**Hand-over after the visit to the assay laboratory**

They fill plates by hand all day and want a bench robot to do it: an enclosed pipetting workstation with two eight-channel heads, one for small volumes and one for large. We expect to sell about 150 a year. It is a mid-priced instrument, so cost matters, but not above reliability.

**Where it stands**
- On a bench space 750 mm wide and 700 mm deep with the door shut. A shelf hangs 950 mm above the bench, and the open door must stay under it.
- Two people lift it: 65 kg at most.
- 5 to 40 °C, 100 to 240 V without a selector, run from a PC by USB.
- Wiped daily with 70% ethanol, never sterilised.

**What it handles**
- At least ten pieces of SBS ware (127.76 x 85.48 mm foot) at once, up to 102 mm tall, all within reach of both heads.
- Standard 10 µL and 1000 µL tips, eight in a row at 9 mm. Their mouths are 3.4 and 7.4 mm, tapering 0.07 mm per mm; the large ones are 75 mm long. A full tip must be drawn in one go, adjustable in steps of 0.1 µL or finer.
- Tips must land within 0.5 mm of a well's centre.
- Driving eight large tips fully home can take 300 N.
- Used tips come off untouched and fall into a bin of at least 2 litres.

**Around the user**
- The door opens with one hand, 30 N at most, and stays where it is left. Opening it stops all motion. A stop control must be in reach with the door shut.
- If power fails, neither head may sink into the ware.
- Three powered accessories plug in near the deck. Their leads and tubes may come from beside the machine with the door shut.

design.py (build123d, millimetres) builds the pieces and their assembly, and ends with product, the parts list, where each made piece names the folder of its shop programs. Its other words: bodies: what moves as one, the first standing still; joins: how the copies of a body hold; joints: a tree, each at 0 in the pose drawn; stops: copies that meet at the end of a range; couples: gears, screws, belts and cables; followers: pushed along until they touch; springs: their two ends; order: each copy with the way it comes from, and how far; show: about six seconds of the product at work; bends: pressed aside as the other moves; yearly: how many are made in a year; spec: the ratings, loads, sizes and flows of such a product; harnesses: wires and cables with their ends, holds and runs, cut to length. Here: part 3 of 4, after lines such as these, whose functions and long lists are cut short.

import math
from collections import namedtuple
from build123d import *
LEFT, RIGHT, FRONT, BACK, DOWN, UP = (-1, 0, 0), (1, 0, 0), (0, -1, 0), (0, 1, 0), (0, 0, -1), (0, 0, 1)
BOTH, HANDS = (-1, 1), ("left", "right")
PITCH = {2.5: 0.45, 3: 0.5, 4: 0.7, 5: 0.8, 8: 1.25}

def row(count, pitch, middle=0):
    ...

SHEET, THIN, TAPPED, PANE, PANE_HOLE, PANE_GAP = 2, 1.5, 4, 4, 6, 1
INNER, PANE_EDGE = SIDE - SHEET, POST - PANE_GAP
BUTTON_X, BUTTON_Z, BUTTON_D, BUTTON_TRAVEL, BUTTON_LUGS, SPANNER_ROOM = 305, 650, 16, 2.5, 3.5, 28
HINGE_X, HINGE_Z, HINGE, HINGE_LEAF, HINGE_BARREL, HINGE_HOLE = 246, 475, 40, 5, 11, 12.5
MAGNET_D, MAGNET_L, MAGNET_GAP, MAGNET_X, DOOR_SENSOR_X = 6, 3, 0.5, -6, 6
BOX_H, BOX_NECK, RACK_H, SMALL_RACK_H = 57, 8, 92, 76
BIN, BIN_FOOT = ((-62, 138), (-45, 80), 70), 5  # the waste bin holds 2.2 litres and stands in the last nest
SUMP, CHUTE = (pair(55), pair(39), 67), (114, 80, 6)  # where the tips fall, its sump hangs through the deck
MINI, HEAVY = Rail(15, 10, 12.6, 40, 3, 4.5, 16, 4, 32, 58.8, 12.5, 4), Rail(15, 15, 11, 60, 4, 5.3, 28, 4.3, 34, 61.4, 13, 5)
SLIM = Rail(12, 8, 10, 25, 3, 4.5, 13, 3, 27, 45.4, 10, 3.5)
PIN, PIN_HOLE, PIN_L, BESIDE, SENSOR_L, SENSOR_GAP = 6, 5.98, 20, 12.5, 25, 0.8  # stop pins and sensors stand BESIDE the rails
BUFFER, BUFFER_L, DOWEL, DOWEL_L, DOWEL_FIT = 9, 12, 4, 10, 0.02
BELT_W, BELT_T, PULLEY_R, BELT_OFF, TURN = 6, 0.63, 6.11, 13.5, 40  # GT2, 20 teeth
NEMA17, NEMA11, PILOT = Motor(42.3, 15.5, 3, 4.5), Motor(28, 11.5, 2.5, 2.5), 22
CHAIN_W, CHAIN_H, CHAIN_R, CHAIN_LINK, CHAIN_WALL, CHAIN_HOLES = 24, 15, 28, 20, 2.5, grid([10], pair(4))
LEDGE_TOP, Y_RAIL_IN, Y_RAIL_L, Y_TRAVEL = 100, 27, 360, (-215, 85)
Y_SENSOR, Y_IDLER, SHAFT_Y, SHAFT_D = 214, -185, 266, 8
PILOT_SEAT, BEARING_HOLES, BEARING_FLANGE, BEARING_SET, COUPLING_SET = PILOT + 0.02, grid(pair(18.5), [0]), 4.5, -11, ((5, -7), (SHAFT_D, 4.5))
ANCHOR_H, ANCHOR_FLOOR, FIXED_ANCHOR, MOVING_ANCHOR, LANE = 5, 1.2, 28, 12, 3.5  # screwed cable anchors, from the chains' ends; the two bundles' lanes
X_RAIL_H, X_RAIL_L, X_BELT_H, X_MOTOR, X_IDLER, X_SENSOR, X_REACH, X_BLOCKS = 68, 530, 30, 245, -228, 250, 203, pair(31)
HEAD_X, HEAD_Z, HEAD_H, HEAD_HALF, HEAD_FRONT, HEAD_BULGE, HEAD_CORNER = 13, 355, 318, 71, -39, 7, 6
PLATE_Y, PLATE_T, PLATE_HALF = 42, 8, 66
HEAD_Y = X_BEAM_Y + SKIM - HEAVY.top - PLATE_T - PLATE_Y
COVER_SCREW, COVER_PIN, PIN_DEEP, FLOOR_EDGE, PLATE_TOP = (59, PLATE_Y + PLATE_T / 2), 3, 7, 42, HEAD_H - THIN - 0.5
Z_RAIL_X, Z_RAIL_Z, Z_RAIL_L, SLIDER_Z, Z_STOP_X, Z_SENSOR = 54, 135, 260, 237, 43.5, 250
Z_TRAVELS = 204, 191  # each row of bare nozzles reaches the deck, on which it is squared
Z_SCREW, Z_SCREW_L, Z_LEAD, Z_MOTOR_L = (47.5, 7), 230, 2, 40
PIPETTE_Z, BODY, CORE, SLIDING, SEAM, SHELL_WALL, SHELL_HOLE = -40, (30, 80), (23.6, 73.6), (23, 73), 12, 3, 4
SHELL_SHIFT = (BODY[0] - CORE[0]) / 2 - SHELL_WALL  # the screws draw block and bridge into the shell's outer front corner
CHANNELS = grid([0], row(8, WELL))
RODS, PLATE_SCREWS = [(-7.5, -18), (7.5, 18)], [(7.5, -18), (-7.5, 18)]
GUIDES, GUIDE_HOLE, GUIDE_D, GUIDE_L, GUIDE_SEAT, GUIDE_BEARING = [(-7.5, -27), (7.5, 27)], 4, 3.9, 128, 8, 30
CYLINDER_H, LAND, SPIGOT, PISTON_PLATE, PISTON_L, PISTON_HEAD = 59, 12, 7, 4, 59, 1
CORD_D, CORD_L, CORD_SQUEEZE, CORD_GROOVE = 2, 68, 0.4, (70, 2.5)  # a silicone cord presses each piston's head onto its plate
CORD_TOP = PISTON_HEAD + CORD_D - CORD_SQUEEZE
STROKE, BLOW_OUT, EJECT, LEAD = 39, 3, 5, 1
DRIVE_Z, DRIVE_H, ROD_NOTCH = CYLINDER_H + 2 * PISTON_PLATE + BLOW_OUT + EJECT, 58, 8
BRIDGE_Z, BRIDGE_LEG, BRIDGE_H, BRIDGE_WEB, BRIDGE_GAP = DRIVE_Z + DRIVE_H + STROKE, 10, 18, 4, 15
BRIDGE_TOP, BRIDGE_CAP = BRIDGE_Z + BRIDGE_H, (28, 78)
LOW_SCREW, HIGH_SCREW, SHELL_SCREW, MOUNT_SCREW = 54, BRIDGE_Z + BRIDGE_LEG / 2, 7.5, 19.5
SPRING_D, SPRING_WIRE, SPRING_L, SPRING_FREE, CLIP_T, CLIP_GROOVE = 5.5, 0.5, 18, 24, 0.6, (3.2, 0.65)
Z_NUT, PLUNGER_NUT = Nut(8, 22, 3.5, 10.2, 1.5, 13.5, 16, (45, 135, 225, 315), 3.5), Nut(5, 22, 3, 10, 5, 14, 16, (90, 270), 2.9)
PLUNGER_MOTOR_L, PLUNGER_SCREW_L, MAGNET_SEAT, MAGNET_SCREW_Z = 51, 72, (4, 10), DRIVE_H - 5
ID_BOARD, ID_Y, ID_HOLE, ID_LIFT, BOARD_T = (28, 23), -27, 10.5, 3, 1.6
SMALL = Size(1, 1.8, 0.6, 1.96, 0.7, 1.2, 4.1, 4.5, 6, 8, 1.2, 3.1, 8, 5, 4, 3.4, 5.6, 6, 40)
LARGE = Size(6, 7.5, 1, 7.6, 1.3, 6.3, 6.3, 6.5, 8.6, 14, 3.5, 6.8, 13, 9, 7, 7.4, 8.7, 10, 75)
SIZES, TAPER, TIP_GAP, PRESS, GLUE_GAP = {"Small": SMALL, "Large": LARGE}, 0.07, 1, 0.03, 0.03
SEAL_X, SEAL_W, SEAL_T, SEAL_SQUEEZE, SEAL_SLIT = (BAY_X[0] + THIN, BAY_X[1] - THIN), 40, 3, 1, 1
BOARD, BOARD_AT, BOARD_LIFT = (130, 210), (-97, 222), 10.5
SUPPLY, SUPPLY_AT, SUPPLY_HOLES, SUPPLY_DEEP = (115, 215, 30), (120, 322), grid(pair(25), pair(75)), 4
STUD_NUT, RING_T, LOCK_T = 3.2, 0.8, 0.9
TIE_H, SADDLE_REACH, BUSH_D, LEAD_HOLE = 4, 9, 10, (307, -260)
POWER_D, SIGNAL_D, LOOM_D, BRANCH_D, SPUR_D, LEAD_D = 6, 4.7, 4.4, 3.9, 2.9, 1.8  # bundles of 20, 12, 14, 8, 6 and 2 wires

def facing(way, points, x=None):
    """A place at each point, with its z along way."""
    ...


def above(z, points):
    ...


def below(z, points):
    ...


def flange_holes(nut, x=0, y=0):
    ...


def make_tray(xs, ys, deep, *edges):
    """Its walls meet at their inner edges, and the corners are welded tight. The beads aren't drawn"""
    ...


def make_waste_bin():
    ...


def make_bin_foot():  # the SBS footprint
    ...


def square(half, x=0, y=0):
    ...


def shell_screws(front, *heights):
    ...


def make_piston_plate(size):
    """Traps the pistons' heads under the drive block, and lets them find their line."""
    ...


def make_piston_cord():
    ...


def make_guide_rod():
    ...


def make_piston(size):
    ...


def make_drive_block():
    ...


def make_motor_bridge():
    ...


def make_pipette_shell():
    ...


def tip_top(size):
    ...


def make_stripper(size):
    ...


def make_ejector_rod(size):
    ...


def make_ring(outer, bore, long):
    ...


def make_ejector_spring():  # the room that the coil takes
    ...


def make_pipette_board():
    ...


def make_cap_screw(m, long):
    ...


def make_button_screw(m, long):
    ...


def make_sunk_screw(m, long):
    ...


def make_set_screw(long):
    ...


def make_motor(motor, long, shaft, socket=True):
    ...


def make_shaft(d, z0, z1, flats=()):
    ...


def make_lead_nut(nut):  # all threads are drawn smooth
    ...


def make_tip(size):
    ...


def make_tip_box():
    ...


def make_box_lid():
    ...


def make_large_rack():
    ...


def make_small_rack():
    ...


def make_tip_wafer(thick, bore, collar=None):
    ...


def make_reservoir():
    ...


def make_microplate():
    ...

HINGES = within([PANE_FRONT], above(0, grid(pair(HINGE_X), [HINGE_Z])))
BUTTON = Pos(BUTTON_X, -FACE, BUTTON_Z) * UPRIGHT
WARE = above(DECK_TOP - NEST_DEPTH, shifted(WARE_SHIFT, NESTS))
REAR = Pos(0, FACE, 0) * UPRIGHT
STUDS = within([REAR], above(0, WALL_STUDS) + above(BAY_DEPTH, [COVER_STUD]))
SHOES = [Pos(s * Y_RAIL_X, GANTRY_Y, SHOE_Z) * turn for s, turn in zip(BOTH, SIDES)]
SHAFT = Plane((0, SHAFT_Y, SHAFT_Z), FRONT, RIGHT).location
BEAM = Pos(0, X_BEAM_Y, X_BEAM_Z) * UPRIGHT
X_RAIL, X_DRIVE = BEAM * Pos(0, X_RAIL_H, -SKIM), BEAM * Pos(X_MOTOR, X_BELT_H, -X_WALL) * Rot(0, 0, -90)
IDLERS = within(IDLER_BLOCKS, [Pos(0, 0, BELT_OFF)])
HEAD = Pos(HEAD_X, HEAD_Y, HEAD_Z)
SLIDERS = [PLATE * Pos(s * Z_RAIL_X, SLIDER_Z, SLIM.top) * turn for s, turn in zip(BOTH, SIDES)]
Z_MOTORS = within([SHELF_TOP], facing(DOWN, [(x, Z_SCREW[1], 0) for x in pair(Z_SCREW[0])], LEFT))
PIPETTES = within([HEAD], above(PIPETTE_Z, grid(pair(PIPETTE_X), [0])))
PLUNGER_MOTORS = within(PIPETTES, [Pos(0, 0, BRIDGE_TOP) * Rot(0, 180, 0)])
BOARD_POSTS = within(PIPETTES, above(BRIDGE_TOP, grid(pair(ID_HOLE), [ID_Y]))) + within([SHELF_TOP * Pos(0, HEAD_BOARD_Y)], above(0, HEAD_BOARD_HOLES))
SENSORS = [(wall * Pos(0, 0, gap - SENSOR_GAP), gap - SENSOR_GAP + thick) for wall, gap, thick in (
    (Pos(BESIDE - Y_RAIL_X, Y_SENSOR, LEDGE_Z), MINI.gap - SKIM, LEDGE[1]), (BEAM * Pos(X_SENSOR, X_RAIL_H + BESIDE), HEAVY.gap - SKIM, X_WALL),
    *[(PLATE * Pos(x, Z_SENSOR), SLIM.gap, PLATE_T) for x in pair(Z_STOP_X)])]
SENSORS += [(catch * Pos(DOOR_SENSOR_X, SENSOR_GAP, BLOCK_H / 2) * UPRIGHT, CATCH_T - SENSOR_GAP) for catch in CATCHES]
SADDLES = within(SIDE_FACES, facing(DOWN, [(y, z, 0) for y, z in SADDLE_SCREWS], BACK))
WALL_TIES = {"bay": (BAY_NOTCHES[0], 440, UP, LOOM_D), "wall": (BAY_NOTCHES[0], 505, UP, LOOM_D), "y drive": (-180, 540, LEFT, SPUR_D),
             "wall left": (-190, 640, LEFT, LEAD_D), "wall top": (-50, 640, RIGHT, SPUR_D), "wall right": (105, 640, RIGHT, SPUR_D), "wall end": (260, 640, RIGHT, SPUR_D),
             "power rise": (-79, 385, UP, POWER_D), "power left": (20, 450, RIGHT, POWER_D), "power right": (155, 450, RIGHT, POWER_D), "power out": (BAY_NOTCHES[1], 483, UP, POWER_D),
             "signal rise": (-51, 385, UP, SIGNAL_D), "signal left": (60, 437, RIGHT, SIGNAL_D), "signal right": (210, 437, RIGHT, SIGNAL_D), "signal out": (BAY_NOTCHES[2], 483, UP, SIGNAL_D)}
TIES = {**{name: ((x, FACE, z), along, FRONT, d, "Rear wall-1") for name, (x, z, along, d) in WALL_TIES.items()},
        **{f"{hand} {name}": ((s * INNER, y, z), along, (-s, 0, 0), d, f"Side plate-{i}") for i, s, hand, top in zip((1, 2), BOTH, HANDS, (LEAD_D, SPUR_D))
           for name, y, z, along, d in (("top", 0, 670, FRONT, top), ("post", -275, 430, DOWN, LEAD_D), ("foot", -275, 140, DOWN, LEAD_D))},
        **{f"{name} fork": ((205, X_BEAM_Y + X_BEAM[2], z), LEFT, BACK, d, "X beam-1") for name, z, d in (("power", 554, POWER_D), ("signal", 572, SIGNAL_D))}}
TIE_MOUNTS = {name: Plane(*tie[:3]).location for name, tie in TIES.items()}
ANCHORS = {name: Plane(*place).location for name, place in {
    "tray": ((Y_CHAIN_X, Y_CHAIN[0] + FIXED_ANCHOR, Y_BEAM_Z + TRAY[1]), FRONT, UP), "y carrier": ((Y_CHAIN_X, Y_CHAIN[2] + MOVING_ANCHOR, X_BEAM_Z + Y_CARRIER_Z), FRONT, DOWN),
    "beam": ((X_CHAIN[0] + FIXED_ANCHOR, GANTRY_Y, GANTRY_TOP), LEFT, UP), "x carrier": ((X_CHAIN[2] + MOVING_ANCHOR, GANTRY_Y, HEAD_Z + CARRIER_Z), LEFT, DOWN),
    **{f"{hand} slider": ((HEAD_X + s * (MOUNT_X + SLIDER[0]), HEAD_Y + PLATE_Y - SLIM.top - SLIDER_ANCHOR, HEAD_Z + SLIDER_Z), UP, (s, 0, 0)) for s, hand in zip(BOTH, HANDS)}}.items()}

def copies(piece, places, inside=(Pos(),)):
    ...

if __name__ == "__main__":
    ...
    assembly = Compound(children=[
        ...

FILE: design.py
        *copies(make_piston_plate(SMALL), PIPETTES[:1], [Pos(0, 0, DRIVE_Z - PISTON_PLATE)]),  # Small piston plate
        *copies(make_piston_plate(LARGE), PIPETTES[1:], [Pos(0, 0, DRIVE_Z - PISTON_PLATE)]),  # Large piston plate
        *copies(make_piston(SMALL), PIPETTES[:1], above(DRIVE_Z, CHANNELS)),  # Small piston
        *copies(make_piston(LARGE), PIPETTES[1:], above(DRIVE_Z, CHANNELS)),  # Large piston
        *copies(make_stripper(SMALL), PIPETTES[:1], [Pos(0, 0, -SMALL.collar_l)]),  # Small stripper
        *copies(make_stripper(LARGE), PIPETTES[1:], [Pos(0, 0, -LARGE.collar_l)]),  # Large stripper
        *copies(make_ejector_rod(SMALL), PIPETTES[:1], above(0, RODS)),  # Small ejector rod
        *copies(make_ejector_rod(LARGE), PIPETTES[1:], above(0, RODS)),  # Large ejector rod
        *copies(make_tip(SMALL), PIPETTES[:1], above(tip_top(SMALL), CHANNELS)),  # Small tip
        *copies(make_tip(LARGE), PIPETTES[1:], above(tip_top(LARGE), CHANNELS)),  # Large tip
        *copies(make_ejector_spring(), PIPETTES, above(CYLINDER_H, RODS)),  # Ejector spring
        *copies(make_ring(7, CLIP_GROOVE[0], CLIP_T), PIPETTES, above(CYLINDER_H + SPRING_L, RODS)),  # E-clip
        *copies(make_sunk_screw(3, 12), PIPETTES, above(CYLINDER_H + PISTON_PLATE, PLATE_SCREWS)),  # Gland screw
        *copies(make_sunk_screw(3, 12), PIPETTES, below(DRIVE_Z - PISTON_PLATE, PLATE_SCREWS)),  # Keeper screw
        *copies(make_drive_block(), PIPETTES, [Pos(0, 0, DRIVE_Z)]),  # Drive block
        *copies(make_piston_cord(), PIPETTES, facing(BACK, [(0, -CORD_L / 2, DRIVE_Z + CORD_TOP - CORD_D / 2)])),  # Piston cord
        *copies(make_guide_rod(), PIPETTES, above(CYLINDER_H - GUIDE_SEAT, GUIDES)),  # Guide rod
        *copies(make_ring(MAGNET_SEAT[0], 0, 25), PIPETTES, [Pos(0, ID_Y, DRIVE_Z + DRIVE_H - MAGNET_SEAT[1])]),  # Home magnet
        *copies(make_set_screw(6), PIPETTES, facing(FRONT, [(0, ID_Y - MAGNET_SEAT[0] / 2 - 6, DRIVE_Z + MAGNET_SCREW_Z)])),  # Home set screw
        *copies(make_lead_nut(PLUNGER_NUT), PIPETTES, [Pos(0, 0, DRIVE_Z + DRIVE_H)]),  # Plunger nut
        *copies(make_cap_screw(2.5, 10), PIPETTES, above(DRIVE_Z + DRIVE_H + PLUNGER_NUT.thick, flange_holes(PLUNGER_NUT))),  # Plunger flange screw
        *copies(make_motor_bridge(), PIPETTES, [Pos(0, 0, BRIDGE_Z)]),  # Motor bridge
        *copies(make_motor(NEMA11, PLUNGER_MOTOR_L, PLUNGER_NUT.screw, socket=False), PLUNGER_MOTORS),  # Plunger motor
        *copies(make_shaft(PLUNGER_NUT.screw, 2 - PLUNGER_MOTOR_L, PLUNGER_SCREW_L), PLUNGER_MOTORS),  # Plunger lead screw
        *copies(make_cap_screw(2.5, 6), PLUNGER_MOTORS, above(BRIDGE_WEB, square(NEMA11.holes))),  # Plunger motor screw
        *copies(make_pipette_shell(), [p * Pos(-s * SHELL_SHIFT, SHELL_SHIFT) for s, p in zip(BOTH, PIPETTES)]),  # Pipette shell
        *copies(make_button_screw(3, 8), PIPETTES, shell_screws(CORE[1] / 2 + SHELL_WALL, LOW_SCREW, HIGH_SCREW)),  # Shell screw
        *copies(make_pipette_board(), PIPETTES, [Pos(0, ID_Y, BRIDGE_TOP + ID_LIFT)]),  # Pipette board
        *copies(make_ring(5, 2.7, ID_LIFT), BOARD_POSTS),  # Board spacer
        *copies(make_cap_screw(2.5, 8), BOARD_POSTS, [Pos(0, 0, ID_LIFT + BOARD_T)]),  # Board screw

        *copies(make_tip_box(), WARE[:3]),  # Tip box
        *copies(make_box_lid(), WARE[:3], [Pos(0, 0, BOX_H)]),  # Tip box lid
        *copies(make_small_rack(), WARE[3:5]),  # Small tip rack
        *copies(make_tip_wafer(3, 4), WARE[3:5], [Pos(0, 0, SMALL_RACK_H)]),  # Small tip wafer
        *copies(make_reservoir(), WARE[5:6]),  # Reservoir
        *copies(make_microplate(), WARE[6:8]),  # Microplate
        *copies(make_large_rack(), WARE[8:11]),  # Large tip rack
        *copies(make_tip_wafer(1, LARGE.tip_bore, (LARGE.tip_d, LARGE.tip_collar)), WARE[8:11], [Pos(0, 0, RACK_H)]),  # Racked tips
        *copies(make_bin_foot(), WARE[11:]),  # Bin foot
        *copies(make_tray(*SUMP), WARE[11:], below(0, [(0, 0)])),  # Bin sump
        *copies(make_waste_bin(), WARE[11:], below(BIN_FOOT + BIN[2], [(0, 0)])),  # Waste bin
    ])


# ---------------------------------------------------------------- product
def n(name, count=1, k=0):
    """The names in the k-th set of so many copies."""
    return [f"{name}-{k * count + i + 1}" for i in range(count)]


def made(material, finish, *names, **more):
    return {name: {"folder": name.lower().replace(" ", "_"), "material": material, "finish": finish, **more} for name in names}


def standard(size, *names):
    return {name: {"bought": size, **({"finish": "stainless steel"} if size.startswith("ISO") else {})} for name in names}


def unit(name, bought, material, finish, grams, **more):
    return {name: {"bought": bought, "material": material, "finish": finish, "grams": grams, **more}}


def threads(d, z0, z1, points=((0, 0),), pitch=None, male=False):
    return [{"male": male, "d": d, "pitch": pitch or PITCH[d], "from": [x, y, z0], "to": [x, y, z1]} for x, y in points]


def set_threads(outer, ways, *bores):
    return [{"male": False, "d": 3, "pitch": PITCH[3], "from": [x * d / 2, y * d / 2, z], "to": [x * outer, y * outer, z]} for d, z in bores for x, y, _ in ways]


def guide(axis, bought, rail, grams):
    return {**unit(f"{axis} rail", bought, "bearing steel", "ground steel", grams[0]),
            **unit(f"{axis} carriage", bought, "bearing steel", "ground steel", grams[1], threads=threads(rail.screw, rail.top, rail.top - rail.deep, square(rail.holes)))}


def stepper(axis, bought, motor, grams, nut=None, lead=None, long=None, kind="flanged"):
    case = unit(f"{axis} motor", bought, "laminated steel", "black paint", grams, threads=threads(motor.screw, 0, -motor.deep, square(motor.holes)))
    if not nut:
        return {**case, **unit(f"{axis} motor shaft", bought, "stainless steel 303", "ground steel", 12)}
    return {**case, **unit(f"{axis} lead screw", bought, "stainless steel 304", "rolled steel", long / 3, threads=threads(nut.screw, 3, long, pitch=lead, male=True)),
            **unit(f"{axis} nut", f"{kind} lead nut Tr{nut.screw} x {lead}", "brass", "brass", nut.flange * nut.thick / 7, threads=threads(nut.screw, -nut.below, nut.above, pitch=lead))}


def put(names, way=None, travel=40, **more):
    return {"put": names.split(", ") if isinstance(names, str) else names, **({"from": way, "travel": travel} if way else {}), **more}


def group(name, *steps):
    return {"group": name, "steps": list(steps)}


def point(place, x=0, y=0, z=0):
    return [round(v, 3) for v in (place * Pos(x, y, z)).position]


def way(place, x=0, y=0, z=0):
    return [round(b - a, 2) for a, b in zip(point(place), point(place, x, y, z))]


def mounts(*names):
    return [f"Tie mount-{list(TIES).index(name) + 1}" for name in names]


def anchor(name):
    """A cable anchor and its screw."""
    return [f"{part}-{list(ANCHORS).index(name) + 1}" for part in ("Cable anchor", "Anchor screw")]


def joint(name, kind, on, at, axis, span=None, **more):
    return {"name": name, "type": kind, "on": on, "moves": name, "at": at, "axis": axis, **({"range": list(span)} if span else {}), **more}


def stop(name, at, *between):
    return {"joint": name, "at": at, "between": between}


ALLOY, SHEET_ALLOY, PROFILE, STEEL = "aluminium 6061-T6", "aluminium 5052-H32", "aluminium 6063-T6", "steel DC01"
WHITE, GREY, BLACK, TINTED = "#f4f4f2 paint", "#a4a6aa paint", "black anodised", "clear grey"
X_TRAVEL, PLATE_LIFT, STRIPPED, OPEN = (-X_REACH - HEAD_X, X_REACH - HEAD_X), 6, EJECT - TIP_GAP, {"door": 170}
HEADS, LEAD_BUSHES, LINERS = list(enumerate(zip(HANDS, SIZES))), ["Ledge bush-1", "Flange bush-1"], (n("Bore liner", 8), [])
WARE_NAMES = [*n("Tip box", 3), *n("Small tip rack", 2), "Reservoir-1", *n("Microplate", 2), *n("Large tip rack", 3), "Bin foot-1"]
FOOT, TORQUE_HINGE = "instrument foot, rigid cone of 40 on a stud M8 x 40", "torque hinge 40 x 40, 1.6 N m, for M4"
FLANGE_BEARING = "self-aligning flange bearing KFL08, bore 8, with two set screws"
PUSH_BUTTON, IDLER = "red anodised stop push button M16, latching, two break contacts, 3 A", "idler pulley GT2, 20 teeth, 6 mm belt, on ball bearings, bore 4"
TIP_BOX, SMALL_RACK, LARGE_RACK = "sealed tip box with lid, SBS", "tip rack with wafer for 96 tips 10 ul, SBS", "tip rack with wafer and 96 tips 1000 ul, SBS"

pieces = {
    **made(STEEL, WHITE, "Side plate", "Left band", "Right band", "Window strip", "Pane tab", "Rear wall", "Bay cover"),
    **made(STEEL, "zinc steel", "Hinge backer", "Strike", "X carrier", "Y carrier"),
    **made("mild steel S235", WHITE, "Foot plate"),
    **made(PROFILE, WHITE, "Sill", "Header"),
    **made(PROFILE, BLACK, "Left Y beam", "Right Y beam", "X beam", "Shaft bracket"),
    **made(PROFILE, "aluminium", "Pipette shell"),
    **made("PC", TINTED, "Side pane", "Top pane", "Front pane", "Door"),
    **made(SHEET_ALLOY, "aluminium", "Pane strip"),
    **made(SHEET_ALLOY, GREY, "Head cover", "Head top", "Head floor", "Waste bin", "Bin foot", "Bin sump"),
    **made(ALLOY, "aluminium", "Deck", "Door block", "Catch block", "Z slider", "Motor shelf", "Motor bridge", "Small cylinder block", "Large cylinder block", "Small stripper", "Large stripper"),
    **made(ALLOY, BLACK, "Head plate", "Beam shoe", "Idler block", "Belt clamp", "Belt block"),
    **made("acetal (POM)", "white plastic", "Drive block", "Small piston plate", "Large piston plate", "Small seal plate", "Large seal plate"),
    **made("stainless steel 304", "stainless steel", "Mount plate", "Small piston", "Large piston", "Ejector spring"),
    **made("stainless steel 303", "stainless steel", "Cross shaft", "Guide rod", "Small nozzle", "Large nozzle", "Small ejector rod", "Large ejector rod"),
    **made("acetal (POM)", "black plastic", "Nest spring", flexible=True),
    **made("PEEK", "#b9a88c plastic", "Bore liner"), **made("silicone", "#b5482f plastic", "Piston cord"), **made("foam", "black rubber", "Bay seal"),
    **made("FR4", "green plastic", "Controller board", "Head board", "Pipette board"),
    # Screws and set screws in the metal of gantry, head and pipettes get medium thread lock; it would crack the panes, whose screws have a nylon patch and get 0.5 N m
    **standard("ISO4762 M2.5x6", "Plunger motor screw"), **standard("ISO4762 M2.5x8", "Board screw"), **standard("ISO4762 M2.5x10", "Plunger flange screw"),
    **standard("ISO4762 M3x8", "Motor screw", "Clamp screw", "Y carriage screw", "Y carrier screw", "X carrier screw", "Z flange screw"),
    **standard("ISO4762 M3x10", "Z rail screw", "Slider screw"), **standard("ISO4762 M3x12", "Y rail screw", "Z motor screw"), **standard("ISO4762 M3x14", "Pipette screw"),
    **standard("ISO4762 M4x8", "X carriage screw"), **standard("ISO4762 M4x10", "Bearing screw"),
    **standard("ISO4762 M4x12", "Bracket screw", "Shoe screw"), **standard("ISO4762 M4x14", "Tension screw", "Mount screw"),
    **standard("ISO4762 M4x16", "Idler screw", "X rail screw", "Shelf screw"), **standard("ISO4762 M4x25", "Catch screw"),
    **standard("ISO7380 M3x6", "Nest screw", "Controller screw", "Beam screw", "Saddle screw", "Chain screw", "Bay screw"), **standard("ISO7380 M3x8", "Cover screw", "Shell screw"),
    **standard("ISO7380 M4x5", "Supply screw"), **standard("ISO7380 M4x6", "Wall screw"), **standard("ISO7380 M4x10", "Window screw", "Top screw", "Strip screw"),
    **standard("ISO7380 M3x5", "Anchor screw", "Chain end screw"), **standard("ISO7380 M5x10", "Beam bolt"), **standard("ISO7380 M8x20", "Corner screw"),
    **standard("ISO10642 M3x8", "Inlet screw"), **standard("ISO10642 M3x12", "Strike screw", "Gland screw", "Keeper screw"),
    **standard("ISO10642 M4x14", "Hinge screw"), **standard("ISO10642 M4x16", "Deck screw", "Belt block screw"),
    **standard("ISO4026 M3x4", "Set screw"), **standard("ISO4026 M3x6", "Home set screw"), **standard("ISO4035 M8", "Foot nut"), **standard("ISO4035 M5x0.5", "Sensor nut"),
    **standard("CLINCH M3", "Bay nut"), **standard("CLINCH M4", "Wall nut"), **standard("ISO4032 M3", "Inlet nut"),
    **standard("ISO4032 M4", "Earth nut"), **standard("STUD M4x12", "Earth stud"), **standard(f"STANDOFF M3x{BOARD_LIFT + THIN:g}", "Standoff"),
    **standard(f"ISO2338 {PIN}x{PIN_L}", "X stop pin", "Y stop pin", "Z stop pin"), **standard("DIN6799 3.2", "E-clip"),
    **standard(f"ISO2338 {DOWEL}x{DOWEL_L}", "Mount dowel"), **standard(f"ISO2338 {COVER_PIN}x{DOWEL_L}", "Cover pin"),
    **standard(f"MAGNET {MAGNET_D}x{MAGNET_L}", "Door magnet"), **standard("MAGNET 4x25", "Home magnet"),
    **standard("ORING 0.9x0.6", "Small O-ring"), **standard("ORING 6x1", "Large O-ring"),  # the small one is a micro ring, its cord within 0.03
    **unit("Pane washer", "large or penny washer ISO7093 M4, 12 x 1, zinc steel", "zinc steel", "blackened steel", 0.8),
    **unit("Earth washer", "spring lock washer M4, DIN 127 B, 4.1 x 7.6 x 0.9", "spring steel", "zinc steel", 0.2),
    **unit("Deck seal", f"self-adhesive closed-cell EPDM foam tape {SEAL_W} x {SEAL_T}", "foam", "black rubber", 7),
    **{name: part for axis in "XY" for name, part in unit(f"{axis} buffer", f"buffer sleeve {PIN} x {BUFFER} x {BUFFER_L}, PU 90 Shore A", "rubber PU", "black rubber", 0.5).items()},
    **unit("Foot stud", FOOT, "zinc steel", "zinc steel", 25, threads=threads(8, 21, 61, male=True)), **unit("Foot pad", FOOT, "PA6", "black plastic", 8),
    **unit("Hinge fixed leaf", TORQUE_HINGE, "zinc die-cast", "chrome", 38), **unit("Hinge moving leaf", TORQUE_HINGE, "zinc die-cast", "chrome", 27),
    **unit("Stop button body", PUSH_BUTTON, "aluminium", "#d81014 paint", 10, threads=threads(BUTTON_D, 0, -15, pitch=1, male=True)),
    **unit("Stop button", PUSH_BUTTON, "aluminium", "#d81014 paint", 2),
    **unit("Stop button nut", PUSH_BUTTON, "nickel brass", "nickel", 2.4, threads=threads(BUTTON_D, 0, 3, pitch=1)),
    **unit("Module socket", "D-sub socket, 9 poles, right angle, for boards", "steel", "nickel", 9),
    **unit("Power supply", "enclosed power supply with PFC, 100 to 240 V, 24 V 200 W, 8.4 A, 215 x 115 x 30", "aluminium", "aluminium", 720, threads=threads(4, 0, SUPPLY_DEEP, SUPPLY_HOLES)),
    **unit("Mains inlet", "IEC appliance inlet C14 with switch and fuse 5 x 20 T 4 A, linked inside, 250 V 10 A", "PA6", "black plastic", 30),
    **unit("Sensor", "inductive sensor M5 x 25, flush, 1.5 mm, two-wire 24 V, with lead", "stainless steel 303", "stainless steel", 5, threads=threads(5, 0, -SENSOR_L, pitch=0.5, male=True)),
    **guide("Y", f"profile rail and carriage miniature 15, long, {Y_RAIL_L} long, 6.37 kN", MINI, (382, 92)),
    **guide("Z", f"profile rail and carriage miniature 12, long, {Z_RAIL_L} long, 3.72 kN", SLIM, (169, 54)),
    **guide("X", f"profile rail and carriage 15, standard, {X_RAIL_L} long, 11.4 kN", HEAVY, (770, 180)),
    **stepper("Y", "stepper motor NEMA 17 x 60 with PH socket, double D shaft 5, 1.5 A, 0.65 N m", NEMA17, 480),
    **stepper("X", "stepper motor NEMA 17 x 48 with PH socket, D shaft 5, 1.5 A, 0.55 N m", NEMA17, 360),
    **stepper("Z", f"stepper motor NEMA 17 x 40 with PH socket and lead screw Tr8 x 2 x {Z_SCREW_L}, 1.7 A, 0.42 N m", NEMA17, 274, Z_NUT, Z_LEAD, Z_SCREW_L),
    **stepper("Plunger", "stepper motor NEMA 11 x 51 with lead screw Tr5 x 1 x 72, 0.67 A, 0.12 N m", NEMA11, 195, PLUNGER_NUT, LEAD, PLUNGER_SCREW_L, "spring-loaded anti-backlash"),
    **unit("Motor pulley", "GT2 pulley with two set screws, 20 teeth, bore 5", "aluminium 6061", "aluminium", 6, threads=set_threads(8, (RIGHT, BACK), (5, -8))),
    **unit("Shaft pulley", "GT2 pulley with two set screws, 20 teeth, bore 8", "aluminium 6061", "aluminium", 5, threads=set_threads(8, (RIGHT, BACK), (SHAFT_D, -8))),
    **unit("Coupling", "rigid coupling 16 x 22 with four set screws, bores 5 and 8", "stainless steel 303", "stainless steel", 28, threads=set_threads(8, (RIGHT, FRONT), *COUPLING_SET)),
    **unit("Bearing housing", FLANGE_BEARING, "zinc die-cast", "zinc steel", 30),
    **unit("Bearing inner ring", FLANGE_BEARING, "bearing steel", "ground steel", 6, threads=set_threads(6, (RIGHT, FRONT), (SHAFT_D, BEARING_SET))),
    **unit("Idler", IDLER, "aluminium 6061", "aluminium", 4), **unit("Idler hub", IDLER, "bearing steel", "ground steel", 2),
    **unit("Y belt", "timing belt round-tooth 2 mm, 6 wide, endless, 942 long, 471 teeth", "rubber", "black rubber", 7, flexible=True),
    **unit("X belt", "timing belt round-tooth 2 mm, 6 wide, endless, 986 long, 493 teeth", "rubber", "black rubber", 7, flexible=True),
    **unit("Y drag chain", "drag chain 10 x 15 inside, R 28, travel 300", "pa6 glass filled", "black plastic", 110),
    **unit("X drag chain", "drag chain 10 x 15 inside, R 28, travel 410", "pa6 glass filled", "black plastic", 80),
    **unit("Chain end", "tapped end bracket for a drag chain 10 x 15", "steel", "zinc steel", 7, threads=threads(3, 0, -1 - CHAIN_WALL, CHAIN_HOLES)),
    **unit("Board spacer", "round spacer M2.5 x 3, bore 2.7, outside 5, nylon", "PA6", "white plastic", 0.1),
    **unit("Tie mount", "self-adhesive cable tie mount 12 x 12", "PA6", "white plastic", 0.3),
    **unit("Tie saddle", "cable tie saddle with M3 insert", "PA6", "white plastic", 0.6, threads=threads(3, 0, TIE_H)),
    **unit("Cable anchor", "screw-on cable tie anchor 14 x 8, for M3", "PA6", "white plastic", 0.4),
    **unit("Cable bush", "slit snap-in strain relief bush for a 10 mm hole, 8 mm wall, bore 3.9", "TPE", "black rubber", 0.9),
    **unit("Ledge bush", "slit snap-in strain relief bush for a 10 mm hole, 8 mm wall, bore 1.8", "TPE", "black rubber", 1),
    **unit("Flange bush", "slit snap-in strain relief bush for a 10 mm hole, 4 mm wall, bore 1.8", "TPE", "black rubber", 0.7),
    **unit("Small tip", "pipette tip 10 ul", "PP medical", "#3aa6b0 plastic", 0.15, prop=True),
    **unit("Large tip", "pipette tip 1000 ul", "PP medical", "#0b8c9c plastic", 0.7, prop=True),
    **unit("Tip box", TIP_BOX, "PP", "#c9c7c2 plastic", 90, prop=True),
    **unit("Tip box lid", TIP_BOX, "PP", "#c9c7c2 plastic", 30, prop=True),
    **unit("Small tip rack", SMALL_RACK, "PP", "#d4d2cd plastic", 90, prop=True),
    **unit("Small tip wafer", SMALL_RACK, "PP", "#3a3a3c plastic", 15, prop=True),
    **unit("Large tip rack", LARGE_RACK, "PP", "#c9c7c2 plastic", 110, prop=True),
    **unit("Racked tips", LARGE_RACK, "PP", "#77787b plastic", 75, prop=True),
    **unit("Reservoir", "reagent reservoir 200 ml, SBS", "PP", "white plastic", 50, prop=True),
    **unit("Microplate", "microplate, 96 wells, SBS", "PP", "white plastic", 45, prop=True),
}

# Belts and drag chains travel with their clamps and end brackets; here each stays with the body that carries its pulleys or fixed end
bodies = {
    "frame": [],
    "door": ["Door-1", *n("Hinge moving leaf", 2), *n("Hinge backer", 2, 1), *n("Hinge screw", 4, 1), *n("Door block", 2), *n("Strike", 2), *n("Strike screw", 4)],
    "button": ["Stop button-1"], "plate": ["Microplate-2"],
    "y motor": ["Y motor shaft-1", "Cross shaft-1", "Coupling-1", "Bearing inner ring-1", "Motor pulley-1", "Shaft pulley-1", *n("Set screw", 10)],
    "x motor": ["X motor shaft-1", "Motor pulley-2", *n("Set screw", 2, 5)],
    "left idler": ["Idler-1"], "right idler": ["Idler-2"], "x idler": ["Idler-3"],
    "y": ["X beam-1", *n("Y carriage", 2), *n("Beam shoe", 2), *n("Shoe screw", 8), *n("Y carriage screw", 8), *n("Belt clamp", 2), *n("Clamp screw", 4), "Y carrier-1",
          *n("Y carrier screw", 2), "X rail-1", *n("X rail screw", 9), *n("X stop pin", 2), "X motor-1", *n("Motor screw", 4, 1), "Idler block-3", *n("Tension screw", 2, 2),
          "Idler hub-3", "Idler screw-3", "X belt-1", "X drag chain-1", *n("Chain screw", 2, 1), "Chain end-1", *n("Chain end screw", 2), "Sensor-2", "Sensor nut-2",
          *n("X buffer", 2), *anchor("y carrier"), *anchor("beam"), *mounts("power fork", "signal fork")],
    "x": ["Head plate-1", *n("X carriage", 2), *n("X carriage screw", 8), "Belt block-1", *n("Belt block screw", 2), "Belt clamp-3", *n("Clamp screw", 2, 2), "X carrier-1",
          *n("X carrier screw", 2), *n("Z rail", 2), *n("Z rail screw", 20), *n("Z stop pin", 4), "Motor shelf-1", *n("Shelf screw", 4), *n("Z motor", 2), *n("Z motor screw", 8),
          *n("Sensor", 2, 1), *n("Sensor nut", 2, 1), "Head cover-1", "Head top-1", *n("Head floor", 2), *n("Cover screw", 2), *n("Cover pin", 2), *n("Cable bush", 2), "Chain end-2",
          *n("Chain end screw", 2, 1), *anchor("x carrier"), "Head board-1", *n("Board spacer", 4, 1), *n("Board screw", 4, 1)],
}
joints = [
    # The level door weighs 2.2 N m; the hinges hold 3.2, and 2.6 when they are a fifth weak
    joint("door", "hinge", "frame", point(HINGES[0], z=HINGE_BARREL / 2), LEFT, (0, 180), holds_by=["Hinge fixed leaf-1", "Hinge moving leaf-1"]),
    joint("button", "slide", "frame", point(BUTTON), BACK, (0, BUTTON_TRAVEL)),
    joint("plate", "slide", "frame", point(WARE[7]), UP, (0, PLATE_LIFT), loose=True, after=OPEN),
    joint("y", "slide", "frame", point(SHOES[0]), BACK, Y_TRAVEL),
    joint("y motor", "hinge", "frame", point(SHAFT), RIGHT, [end * 360 / TURN for end in Y_TRAVEL]),
    joint("left idler", "hinge", "frame", point(IDLERS[0]), RIGHT), joint("right idler", "hinge", "frame", point(IDLERS[1]), RIGHT),
    joint("x", "slide", "y", point(BEAM, HEAD_X, X_RAIL_H), RIGHT, X_TRAVEL),
    joint("x motor", "hinge", "y", point(X_DRIVE), BACK, [end * 360 / TURN for end in X_TRAVEL]),
    joint("x idler", "hinge", "y", point(IDLERS[2]), BACK),
]
couples = [
    {"follows": "y", "drive": "y motor", "ratio": TURN / 360, "between": ["Belt clamp-1", "Motor pulley-1"], "belt": "Y belt-1"},
    {"follows": "x", "drive": "x motor", "ratio": TURN / 360, "between": ["Belt clamp-3", "Motor pulley-2"], "belt": "X belt-1"},
    {"follows": "left idler", "drive": "y motor", "between": ["Idler-1", "Motor pulley-1"], "belt": "Y belt-1"},
    {"follows": "right idler", "drive": "y motor", "between": ["Idler-2", "Shaft pulley-1"], "belt": "Y belt-2"},
    {"follows": "x idler", "drive": "x motor", "between": ["Idler-3", "Motor pulley-2"], "belt": "X belt-1"},
]
stops = [stop("door", 0, "Strike-1", "Catch block-1"), stop("button", BUTTON_TRAVEL, "Stop button-1", "Stop button body-1"),
         *[stop("y", end, "Y carriage-1", pin) for end, pin in zip(Y_TRAVEL, n("Y buffer", 2))],
         *[stop("x", *meeting) for meeting in zip(X_TRAVEL, n("X carriage", 2), n("X buffer", 2))]]
joins = [["Head cover-1", part, "weld"] for part in ("Head top-1", *n("Head floor", 2))] + [[part, "Bin foot-1", "weld"] for part in ("Waste bin-1", "Bin sump-1")]  # TIG, ground flush
joins += [[part, "Rear wall-1", "press"] for part in n("Standoff", 6) + n("Earth stud", 3) + n("Bay nut", 4)] + [["Earth stud-4", "Bay cover-1", "press"]]
joins += [[seal, "Bay cover-1", "glue"] for seal in ("Bay seal-1", "Deck seal-1")]
joins += [[pin, "X beam-1", "press"] for pin in n("X stop pin", 2)] + [[pin, "Head plate-1", "press"] for pin in n("Z stop pin", 4) + n("Cover pin", 2)]
joins += [[socket, "Controller board-1", "solder"] for socket in n("Module socket", 3)]
joins += [[*fit, "press"] for axis, count in (("X", 2), ("Y", 4)) for fit in zip(n(f"{axis} buffer", count), n(f"{axis} stop pin", count))]
joins += [[ware, "Deck-1", "rests"] for ware in WARE_NAMES if ware not in bodies["plate"]]
joins += [[*mounts(name), tie[4], "glue"] for name, tie in TIES.items()]  # by their own adhesive pads
joins += [[bush, "Motor shelf-1", "snap"] for bush in n("Cable bush", 2)] + [[bush, "Left Y beam-1", "snap"] for bush in LEAD_BUSHES]
followers, springs = [], []

def over(place, x=0):
    """The motors' angles that bring the head over a piece of labware."""
    return {f"{axis} motor": (to - now) * 360 / TURN for axis, to, now in zip("xy", point(place, x), (HEAD_X, HEAD_Y))}


def large_tips_at(z):
    return {"right z motor": min(0, z - point(PIPETTES[1], z=tip_top(LARGE) - LARGE.tip_l)[2]) * 360 / Z_LEAD}


def large_plunger_at(stroke):
    return {"right plunger motor": stroke * 360 / LEAD}


for k, (hand, size) in HEADS:
    i, band, pipette, travel = k + 1, f"{hand.title()} band-1", PIPETTES[k], Z_TRAVELS[k]
    z, plunger, ejector, tips = (f"{hand} {part}" for part in ("z", "plunger", "ejector", "tips"))
    joins += [[band, part, "weld"] for part in (f"Side plate-{i}", f"Pane tab-{i}", *n("Foot plate", 2, k))]  # the plates by TIG, tab and strips by spot welds
    joins += [[part, f"Side plate-{i}", "weld"] for part in n("Window strip", 2, k) + n("Foot plate", 2, k)]
    joins += [[pin, f"{hand.title()} Y beam-1", "press"] for pin in n("Y stop pin", 2, k)]
    joins += [[nut, band, "press"] for nut in n("Wall nut", 3, k)] + [[f"Door magnet-{i}", f"Catch block-{i}", "glue"]]
    bonded = n(f"{size} nozzle", 8) + n("Guide rod", 2, k) + LINERS[k]  # retaining compound holds and seals them
    joins += [[part, f"{size} cylinder block-1", "glue"] for part in bonded] + [[dowel, f"Z slider-{i}", "press"] for dowel in n("Mount dowel", 2, k)]
    joins += [[pusher, f"{size} stripper-1", "press"] for pusher in n(f"{size} ejector rod", 2)]
    bodies |= {
        z: [*[f"{part}-{i}" for part in ("Z carriage", "Z slider", "Z nut", "Mount plate", "Motor bridge", "Plunger motor", "Pipette shell", "Pipette board")],
            *[copy for part in ("Shell screw", "Mount screw", "Mount dowel", "Guide rod", "Gland screw", "Board spacer", "Board screw", "Ejector spring") for copy in n(part, 2, k)],
            *[copy for part in ("Slider screw", "Plunger motor screw", "Z flange screw") for copy in n(part, 4, k)],
            *n("Pipette screw", 3, k), f"{size} cylinder block-1", f"{size} seal plate-1", *n(f"{size} nozzle", 8), *n(f"{size} O-ring", 8), *LINERS[k], *anchor(f"{hand} slider")],
        f"{z} motor": [f"Z lead screw-{i}"], f"{plunger} motor": [f"Plunger lead screw-{i}"],
        plunger: [f"Drive block-{i}", f"Home magnet-{i}", f"Home set screw-{i}", f"Plunger nut-{i}", *n("Plunger flange screw", 2, k), *n("Keeper screw", 2, k),
                  f"{size} piston plate-1", f"Piston cord-{i}", *n(f"{size} piston", 8)],
        ejector: [f"{size} stripper-1", *n(f"{size} ejector rod", 2), *n("E-clip", 2, k)],
        tips: n(f"{size} tip", 8),
    }
    stripped = {tips: STRIPPED}  # the end of the down stroke pushes the tips off their cones
    joints += [joint(z, "slide", "x", point(SLIDERS[k]), UP, (-travel, 0), after=over(WARE[-1])),  # with tips on, right down only over the bin
               joint(f"{z} motor", "hinge", "x", point(Z_MOTORS[k]), DOWN, (-travel * 360 / Z_LEAD, 0), after=over(WARE[-1])),
               joint(plunger, "slide", z, point(pipette, z=DRIVE_Z), UP, (-BLOW_OUT - EJECT, STROKE), after=stripped),
               joint(f"{plunger} motor", "hinge", z, point(PLUNGER_MOTORS[k]), DOWN, (-(BLOW_OUT + EJECT) * 360 / LEAD, STROKE * 360 / LEAD), after=stripped),
               joint(ejector, "slide", z, point(pipette), DOWN, (0, EJECT)),
               # Each tip wedges on its own cone and drops when the stripper or a hand frees it; here the eight slide as one
               joint(tips, "slide", z, point(pipette, z=tip_top(SIZES[size])), DOWN, (0, STRIPPED), comes_out=True, after=OPEN, holds_by=[f"{size} tip-1", f"{size} nozzle-1"])]
    couples += [{"follows": z, "drive": f"{z} motor", "ratio": Z_LEAD / 360, "between": [f"Z nut-{i}", f"Z lead screw-{i}"]},
                {"follows": plunger, "drive": f"{plunger} motor", "ratio": LEAD / 360, "between": [f"Plunger nut-{i}", f"Plunger lead screw-{i}"]}]
    stops += [*[stop(z, end, f"Z carriage-{i}", pin) for end, pin in zip((-travel, 0), n("Z stop pin", 2, k))],
              stop(plunger, STROKE, f"Drive block-{i}", f"Motor bridge-{i}"), stop(plunger, -BLOW_OUT - EJECT, f"{size} seal plate-1", f"{size} piston plate-1"),
              stop(ejector, 0, f"{size} stripper-1", f"{size} nozzle-1")]
    followers += [{"joint": ejector, "between": [f"{size} ejector rod-1", f"Drive block-{i}"], "toward": -1}]
    springs += [{"copy": spring, "from": [z, point(pipette, *at, CYLINDER_H)], "to": [ejector, point(pipette, *at, CYLINDER_H + SPRING_L)]} for spring, at in zip(n("Ejector spring", 2, k), RODS)]


def frame_steps(k, hand, *on_beam):
    i, out, inward = k + 1, (LEFT, RIGHT)[k], (RIGHT, LEFT)[k]
    return [
        group(f"{hand} guide", put(f"{hand.title()} Y beam-1"), put(f"Y rail-{i}", UP, 60), put(n("Y rail screw", 9, k), UP, 60), put(f"Y carriage-{i}", BACK, 220),
              put(n("Y stop pin", 2, k), UP, 60), put(n("Y buffer", 2, k), UP, 60), *on_beam,
              put(f"Idler block-{i}", inward, 60), put(n("Tension screw", 2, k), inward, 60), put(f"Idler-{i}, Idler hub-{i}", inward, 60), put(f"Idler screw-{i}", inward, 60)),
        group(f"{hand} band", put(f"{hand.title()} band-1"), put(n("Wall nut", 3, k), FRONT), put(f"Pane tab-{i}", BACK), put(n("Foot plate", 2, k), UP)),
        group(f"{hand} frame", put(f"Side plate-{i}"), put(n("Window strip", 2, k), inward), put(f"@{hand} band", inward),
              put(f"@{hand} guide", inward, 80), put(n("Beam bolt", 4, k) + n("Beam screw", 2, k), out),
              put(n("Tie saddle", 2, k) + mounts(f"{hand} top", f"{hand} post", f"{hand} foot"), inward), put(n("Saddle screw", 2, k), out),
              put(n("Foot nut", 2, k), DOWN), put(n("Foot stud", 2, k) + n("Foot pad", 2, k), DOWN)),
        put(f"@{hand} frame", out, 100)]


def pipette_steps(k, hand, size):
    i = k + 1
    return [
        group(f"{hand} stripper", put(f"{size} stripper-1"), put(n(f"{size} ejector rod", 2), UP)),
        group(f"{hand} block", put(f"Drive block-{i}"), put(f"Piston cord-{i}", DOWN)),
        group(f"{hand} pistons", put(f"{size} piston plate-1"), put(n(f"{size} piston", 8), UP, 70), put(f"@{hand} block", UP), put(n("Keeper screw", 2, k), DOWN, 80),
              put(f"Home magnet-{i}", UP), put(f"Home set screw-{i}", FRONT), put(f"Plunger nut-{i}", UP), put(n("Plunger flange screw", 2, k), UP)),
        group(f"{hand} drive", put(f"Motor bridge-{i}"), put(f"Plunger motor-{i}, Plunger lead screw-{i}", UP, 80), put(n("Plunger motor screw", 4, k), DOWN, 80),
              put(n("Board spacer", 2, k), UP, 60), put(f"Pipette board-{i}", UP, 60), put(n("Board screw", 2, k), UP, 60)),
        group(f"{hand} pipette", put(f"{size} cylinder block-1"), *[put(parts, DOWN, 60) for parts in (LINERS[k], n(f"{size} nozzle", 8)) if parts],
              put(n(f"{size} O-ring", 8), UP), put(f"{size} seal plate-1", UP), put(n("Gland screw", 2, k) + n("Guide rod", 2, k), UP),
              put(f"@{hand} stripper", DOWN, 120), put(n("Ejector spring", 2, k), UP), *[put(clip, way) for clip, way in zip(n("E-clip", 2, k), (LEFT, RIGHT))],
              put(f"@{hand} pistons", UP, 170), put(f"Pipette shell-{i}", UP, 180), put(f"@{hand} drive", UP, 80), put(n("Shell screw", 2, k), FRONT)),
        put(f"@{hand} pipette", FRONT, 420), put(n("Pipette screw", 3, k), (LEFT, RIGHT)[k])]


def slider_steps(k, hand):
    i, inward = k + 1, (RIGHT, LEFT)[k]
    return [group(f"{hand} mount", put(f"Z slider-{i}"), put(f"Z nut-{i}", UP), put(n("Z flange screw", 4, k), UP), put(n("Mount dowel", 2, k), inward), put(f"Mount plate-{i}", inward),
                  put(n("Mount screw", 2, k), inward), *[put(part, (LEFT, RIGHT)[k]) for part in anchor(f"{hand} slider")]),
            put(f"@{hand} mount", FRONT, 100), put(n("Slider screw", 4, k), FRONT, 70)]


def carrier_group(k, axis):
    return group(f"{axis} carrier", put(f"{axis.upper()} carrier-1"), *[put(part, DOWN) for part in (f"Chain end-{k + 1}", *anchor(f"{axis} carrier"))], put(n("Chain end screw", 2, k), UP))


# Belts are looped over their pulleys, lead screws turned into their nuts, and upper earth nuts put on after the rings; here they are wound or pushed in
order = [
    put("Deck-1"), put(n("Nest spring", 12), UP), put(n("Nest screw", 12), UP), put(n("Sill", 2), DOWN), put(n("Deck screw", 4), UP),
    put(n("Catch block", 2), UP), put(n("Catch screw", 4), UP), put(n("Door magnet", 2) + n("Sensor", 2, 2), FRONT), put(n("Sensor nut", 2, 2), BACK),
    group("y drive", put("Shaft bracket-1"), put("Y motor-1, Y motor shaft-1", RIGHT), put(n("Motor screw", 4), LEFT), put("Motor pulley-1", LEFT), put("Set screw-1", FRONT), put("Set screw-2", UP)),
    *frame_steps(0, "left", put("Sensor-1", UP, 70), put("Sensor nut-1", path=[[0, 0, -20], [40, 0, 0]]), put(LEAD_BUSHES, path=[[0, 0, 20], [50, 0, 0]]),
                 put("@y drive", RIGHT, 60), put(n("Bracket screw", 2), UP, 65)),
    put(n("Header", 2), RIGHT, 60), put(n("Corner screw", 4), LEFT),
    *frame_steps(1, "right", put(["Y drag chain-1", anchor("tray")[0]], LEFT, 60), put([*n("Chain screw", 2), anchor("tray")[1]], path=[[0, 0, 20], [-60, 0, 0]])),
    put(n("Corner screw", 4, 1), RIGHT),
    group("cross shaft", put("Shaft bracket-2"), put("Bearing housing-1, Bearing inner ring-1", LEFT), put(n("Bearing screw", 2), LEFT), put("Cross shaft-1", LEFT, 60),
          put("Shaft pulley-1", RIGHT), put("Set screw-7, Set screw-9", FRONT), put("Set screw-8, Set screw-10", UP)),
    put("Coupling-1", RIGHT), put("@cross shaft", path=[[1, 0, 0], [0, 0, 45], [-40, 0, 0], [0, 80, 0]], aside={"Coupling-1": [-8.5, 0, 0]}),
    put(n("Bracket screw", 2, 1), path=[[0, 0, 65], [-60, 0, 0], [0, -120, 0]]), put("Set screw-3, Set screw-5", FRONT), put("Set screw-4, Set screw-6", path=[[0, 0, 30], [0, 80, 0]]),
    put("Stop button body-1, Stop button-1", FRONT), put("Stop button nut-1", BACK), put(n("Beam shoe", 2), UP), put(n("Y carriage screw", 8), UP),
    group("x axis", put("X beam-1"), put("X rail-1", FRONT), put(n("X rail screw", 9), FRONT), put(n("X carriage", 2), RIGHT, 340), put([*n("X stop pin", 2), "Sensor-2"], FRONT, 60),
          put(n("X buffer", 2), FRONT), put(["Sensor nut-2", *mounts("power fork", "signal fork")], BACK),
          put("X motor-1, X motor shaft-1", BACK, 70), put(n("Motor screw", 4, 1), FRONT), put("Motor pulley-2", FRONT), put("Set screw-11", DOWN), put("Set screw-12", RIGHT),
          put("Idler block-3", FRONT), put(n("Tension screw", 2, 2), FRONT), put("Idler-3, Idler hub-3", FRONT), put("Idler screw-3", FRONT), put("X belt-1", in_place="wound")),
    put("@x axis", path=[[0, 0, -150], [0, -450, 0]]), put(n("Shoe screw", 8), UP),
    carrier_group(0, "y"), put("@y carrier", path=[[0, 70, 0], [-120, 0, 0], [0, 150, 0]]), put(n("Y carrier screw", 2), BACK),
    put(n("Y belt", 2), in_place="wound"), put("Belt clamp-1", path=[[0, 0, 4], [60, 0, 0]]), put("Belt clamp-2", path=[[0, 0, 4], [-60, 0, 0]]), put(n("Clamp screw", 4), UP),
    put(["X drag chain-1", anchor("beam")[0]], UP, 130), put([*n("Chain screw", 2, 1), anchor("beam")[1]], UP),
    group("head plate", put("Head plate-1"), put(n("Cover pin", 2), UP), put("Belt block-1", BACK), put(n("Belt block screw", 2) + n("Sensor", 2, 1), FRONT), put(n("Sensor nut", 2, 1), BACK)),
    put("@head plate", FRONT, 420), put(n("X carriage screw", 8), FRONT), put("Belt clamp-3", path=[[0, 0, -2], [90, 0, 0], [0, -60, 0]]), put(n("Clamp screw", 2, 2), path=[[0, 0, -70], [0, 300, 0]]),
    put(n("Z rail", 2), FRONT), put(n("Z rail screw", 20), FRONT), put(n("Z carriage", 2), path=[[0, 0, -270], [0, -400, 0]]), put(n("Z stop pin", 4), FRONT),
    *slider_steps(0, "left"), *slider_steps(1, "right"),
    group("z drives", put("Motor shelf-1"), put(n("Z motor", 2) + n("Z lead screw", 2), UP, 280), put(n("Z motor screw", 8), DOWN),
          put(n("Board spacer", 4, 1) + n("Cable bush", 2), UP, 60), put("Head board-1", UP, 60), put(n("Board screw", 4, 1), UP, 60)),
    put("@z drives", UP, 320), put(n("Shelf screw", 4), BACK, 20),
    carrier_group(1, "x"), put("@x carrier", UP, 60), put(n("X carrier screw", 2), UP, 60),
    *[step for k, (hand, size) in HEADS for step in pipette_steps(k, hand, size)],
    group("controller", put("Controller board-1"), put(n("Module socket", 3), FRONT)),
    group("rear", put("Rear wall-1"), put(n("Standoff", 6) + n("Earth stud", 3) + n("Bay nut", 4), BACK), put(n("Earth nut", 6)[::2] + mounts(*WALL_TIES), FRONT),
          put(n("Earth washer", 3), FRONT), put(n("Earth nut", 6)[1::2], FRONT), put("@controller", FRONT), put(n("Controller screw", 6), FRONT),
          put("Power supply-1", FRONT), put(n("Supply screw", 4), BACK), put("Mains inlet-1", BACK), put(n("Inlet screw", 2), BACK), put(n("Inlet nut", 2), FRONT)),
    put("@rear", BACK, 60), put(n("Wall screw", 6), BACK),  # the seats of wall, corner, beam and deck screws are masked bare, which bonds frame and deck to the earthed wall
    group("bay", put("Bay cover-1"), put("Earth stud-4, Bay seal-1", BACK, 60), put("Deck seal-1", DOWN), *[put(part, FRONT) for part in ("Earth nut-7", "Earth washer-4", "Earth nut-8")]),
    put("@bay", path=[[-12, 0, 0], [0, -80, 0], [-620, 0, 0]]), put(n("Bay screw", 4), path=[[0, -80, 0], [-620, 0, 0]]),
    group("cover", put("Head cover-1"), put("Head top-1", UP), put(n("Head floor", 2), DOWN)),
    put("@cover", turn={"at": point(HEAD, 0, PLATE_Y + PLATE_T, PLATE_TOP), "axis": LEFT, "angle": 4.5}, path=[[0, 0, 3], [0, -100, 0], [0, 0, -15], [0, -300, 0]]), put(n("Cover screw", 2), DOWN),
    *[put(parts, out) for k, out in enumerate((LEFT, RIGHT)) for parts in (f"Side pane-{k + 1}", n("Pane washer", 4, k), n("Window screw", 4, k))],
    put("Top pane-1", UP), put(n("Pane washer", 14)[8:], UP), put(n("Top screw", 6), UP),
    group("bin", put("Bin foot-1"), put("Waste bin-1", UP), put("Bin sump-1", DOWN)),
    put("@bin", path=[[0, 0, 100], [0, -480, 0]]), put(WARE_NAMES[:-1] + n("Tip box lid", 3) + n("Small tip wafer", 2) + n("Racked tips", 3), path=[[0, 0, 60], [0, -480, 0]]),
    put(n("Small tip", 8) + n("Large tip", 8), DOWN, 15),
    group("front", put("Front pane-1, Door-1"), put(n("Hinge fixed leaf", 2) + n("Hinge moving leaf", 2) + n("Door block", 2), FRONT), put(n("Hinge backer", 4) + n("Strike", 2), BACK),
          put(n("Hinge screw", 8), FRONT), put(n("Strike screw", 4), BACK)),
    put("@front", FRONT), put(n("Pane strip", 2), FRONT), put(n("Strip screw", 4), FRONT),
]


# ---------------------------------------------------------------- wiring
COILS, COIL_COLOURS = ("A1", "A2", "B1", "B2"), ("black", "green", "red", "blue")
PIPETTE_PINS = (*COILS, "GND", "+3V3", "HOME", "ID")
SIGNAL_COLOURS = "brown", "blue", "white", "black", "yellow", "green", "orange", "grey", "violet", "red"


def motor_wires(axis, end, pins=(1, 4, 3, 6)):
    size, amps = ("AWG26 flex", 0.67) if axis.endswith("P") else ("AWG24 PTFE flex", 1.2)
    return [(f"{axis}_{coil}", f"{end}.{pin}", f"{size} {colour}", amps) for coil, pin, colour in zip(COILS, pins, COIL_COLOURS)]


def signal_wires(end, *nets, first=1):
    return [(net, f"{end}.{first + k}", f"AWG26 flex {SIGNAL_COLOURS[k]}", 0.02) for k, net in enumerate(nets)]


def sensor_wires(net, end):
    return signal_wires(end, "+24VS", net)


def pipette_wires(axis):
    return motor_wires(axis, "pipette", range(1, 5)) + signal_wires("pipette", "GND", "+3V3", f"{axis}_HOME", f"{axis}_ID", first=5)


def from_plug(wires):
    return [[net, f"plug.{k + 1}", *rest] for k, (net, *rest) in enumerate(wires)]


def plug(board, number, **more):
    return {"board": board, "ref": f"J{number}", **more}


def motor_plug(copy, place, long):
    return {"on": copy, "by": "JST PH 6", "at": point(place, 0, -NEMA17.side / 2, 5 - long), "out": way(place, y=-1), "row": way(place, x=1), "keyed": "labelled"}


def sensor_lead(k):
    return {"on": f"Sensor-{k}", "by": "lead", "at": point(SENSORS[k - 1][0], z=-SENSOR_L), "out": way(SENSORS[k - 1][0], z=-1)}


def supply_screw(k):
    """The terminals are L, N, earth, three minus and three plus."""
    return {"on": "Power supply-1", "by": "fork", "at": point(REAR * Pos(*SUPPLY_AT), row(9, -9.5)[k], 6 - SUPPLY[1] / 2, 17), "out": DOWN, "row": FRONT}


def earth_ring(k, out):
    return {"on": f"Earth stud-{k}", "by": "ring M4", "at": point(STUDS[k - 1], z=STUD_NUT), "out": out, "row": FRONT}


def inline(out, mate):
    return {"by": "JST SM 2", "at": (240, 143, 586), "out": out, "row": UP, "body": "y", "mates": mate}


def anchored(name, d, lane):
    """A tie on a cable anchor; the lanes count toward the right and the back."""
    place = ANCHORS[name]
    return {name: {"tie": anchor(name)[0], "at": point(place, 0, lane * sum(way(place, y=1)), ANCHOR_H + d / 2), "along": way(place, x=1)}}


def ties(*names):
    return {name: {"tie": mounts(name)[0], "at": point(TIE_MOUNTS[name], z=TIE_H + TIES[name][3] / 2), "along": TIES[name][1]} for name in names}


def bushes(names, held_by, places):
    return {name: {"by": bush, "at": point(place, z=-3), "along": DOWN} for name, bush, place in zip(names, held_by, places)}


def braided(*via, **more):
    return {"via": via, "cover": "braid", **more}


def head_point(s, x, y, z):
    return point(HEAD, s * x, y, z)


def under_header(side, end):
    return [(side * (INNER - 5), end * y, 669) for y in (258, 235)]


def trunk(kind, d, lane, window, in_bay, to_tray, to_fork, to_beam, to_head):
    """The holds and runs of a bundle from the controller through both chains to the head board."""
    rise, left, right, out, fork = (f"{kind} {name}" for name in ("rise", "left", "right", "out", "fork"))
    holds = {**ties(rise, left, right, out, fork), "window": {"at": point(HEAD, window, 56, 297), "along": FRONT}}
    for name in "tray", "y carrier", "beam", "x carrier":
        holds |= anchored(name, d, lane)
    return holds, [["plug", 95, (TIES[rise][0][0], 260, 335), rise], braided(rise, in_bay[0], left, in_bay[1], right, in_bay[2], out, *to_tray, "tray"),
                   braided("tray", 710, "y carrier", chain=True), braided("y carrier", *to_fork, fork, dressed=True), braided(fork, *to_beam, "beam"),
                   braided("beam", 460, "x carrier", chain=True), braided("x carrier", *to_head, "window", dressed=True), ["window", 66, "head"]]


# Motor wires and signal wires go to the head in bundles of their own
HEAD_POWER = [wire for k, axis in enumerate(("LP", "LZ", "RZ", "RP")) for wire in motor_wires(axis, "head", range(4 * k + 1, 4 * k + 5))]
HEAD_SIGNALS = signal_wires("head", "+24VS", "LZ_HOME", "RZ_HOME", "GND", "LP_HOME", "LP_ID", "+3V3", "GND", "RP_HOME", "RP_ID")
GANTRY_POWER, GANTRY_SIGNALS = motor_wires("X", "x motor") + HEAD_POWER, sensor_wires("X_HOME", "x home") + HEAD_SIGNALS
FRAME_WIRES = [*signal_wires("stop", "+24VS", "STOP_HIGH", "STOP_LOW", "HOLD"), *sensor_wires("L_DOOR", "left door"), *sensor_wires("R_DOOR", "right door"),
               *sensor_wires("Y_HOME", "y home"), *motor_wires("Y", "y motor")]
SADDLE_TIES = {name: {"tie": f"Tie saddle-{k + 1}", "at": point(SADDLES[k], SADDLE_REACH, 0, TIE_H + d / 2), "along": UP}
               for k, (name, d) in enumerate((("left rear", LEAD_D), ("left front", LEAD_D), ("right front", SPUR_D), ("right rear", SPUR_D)))}
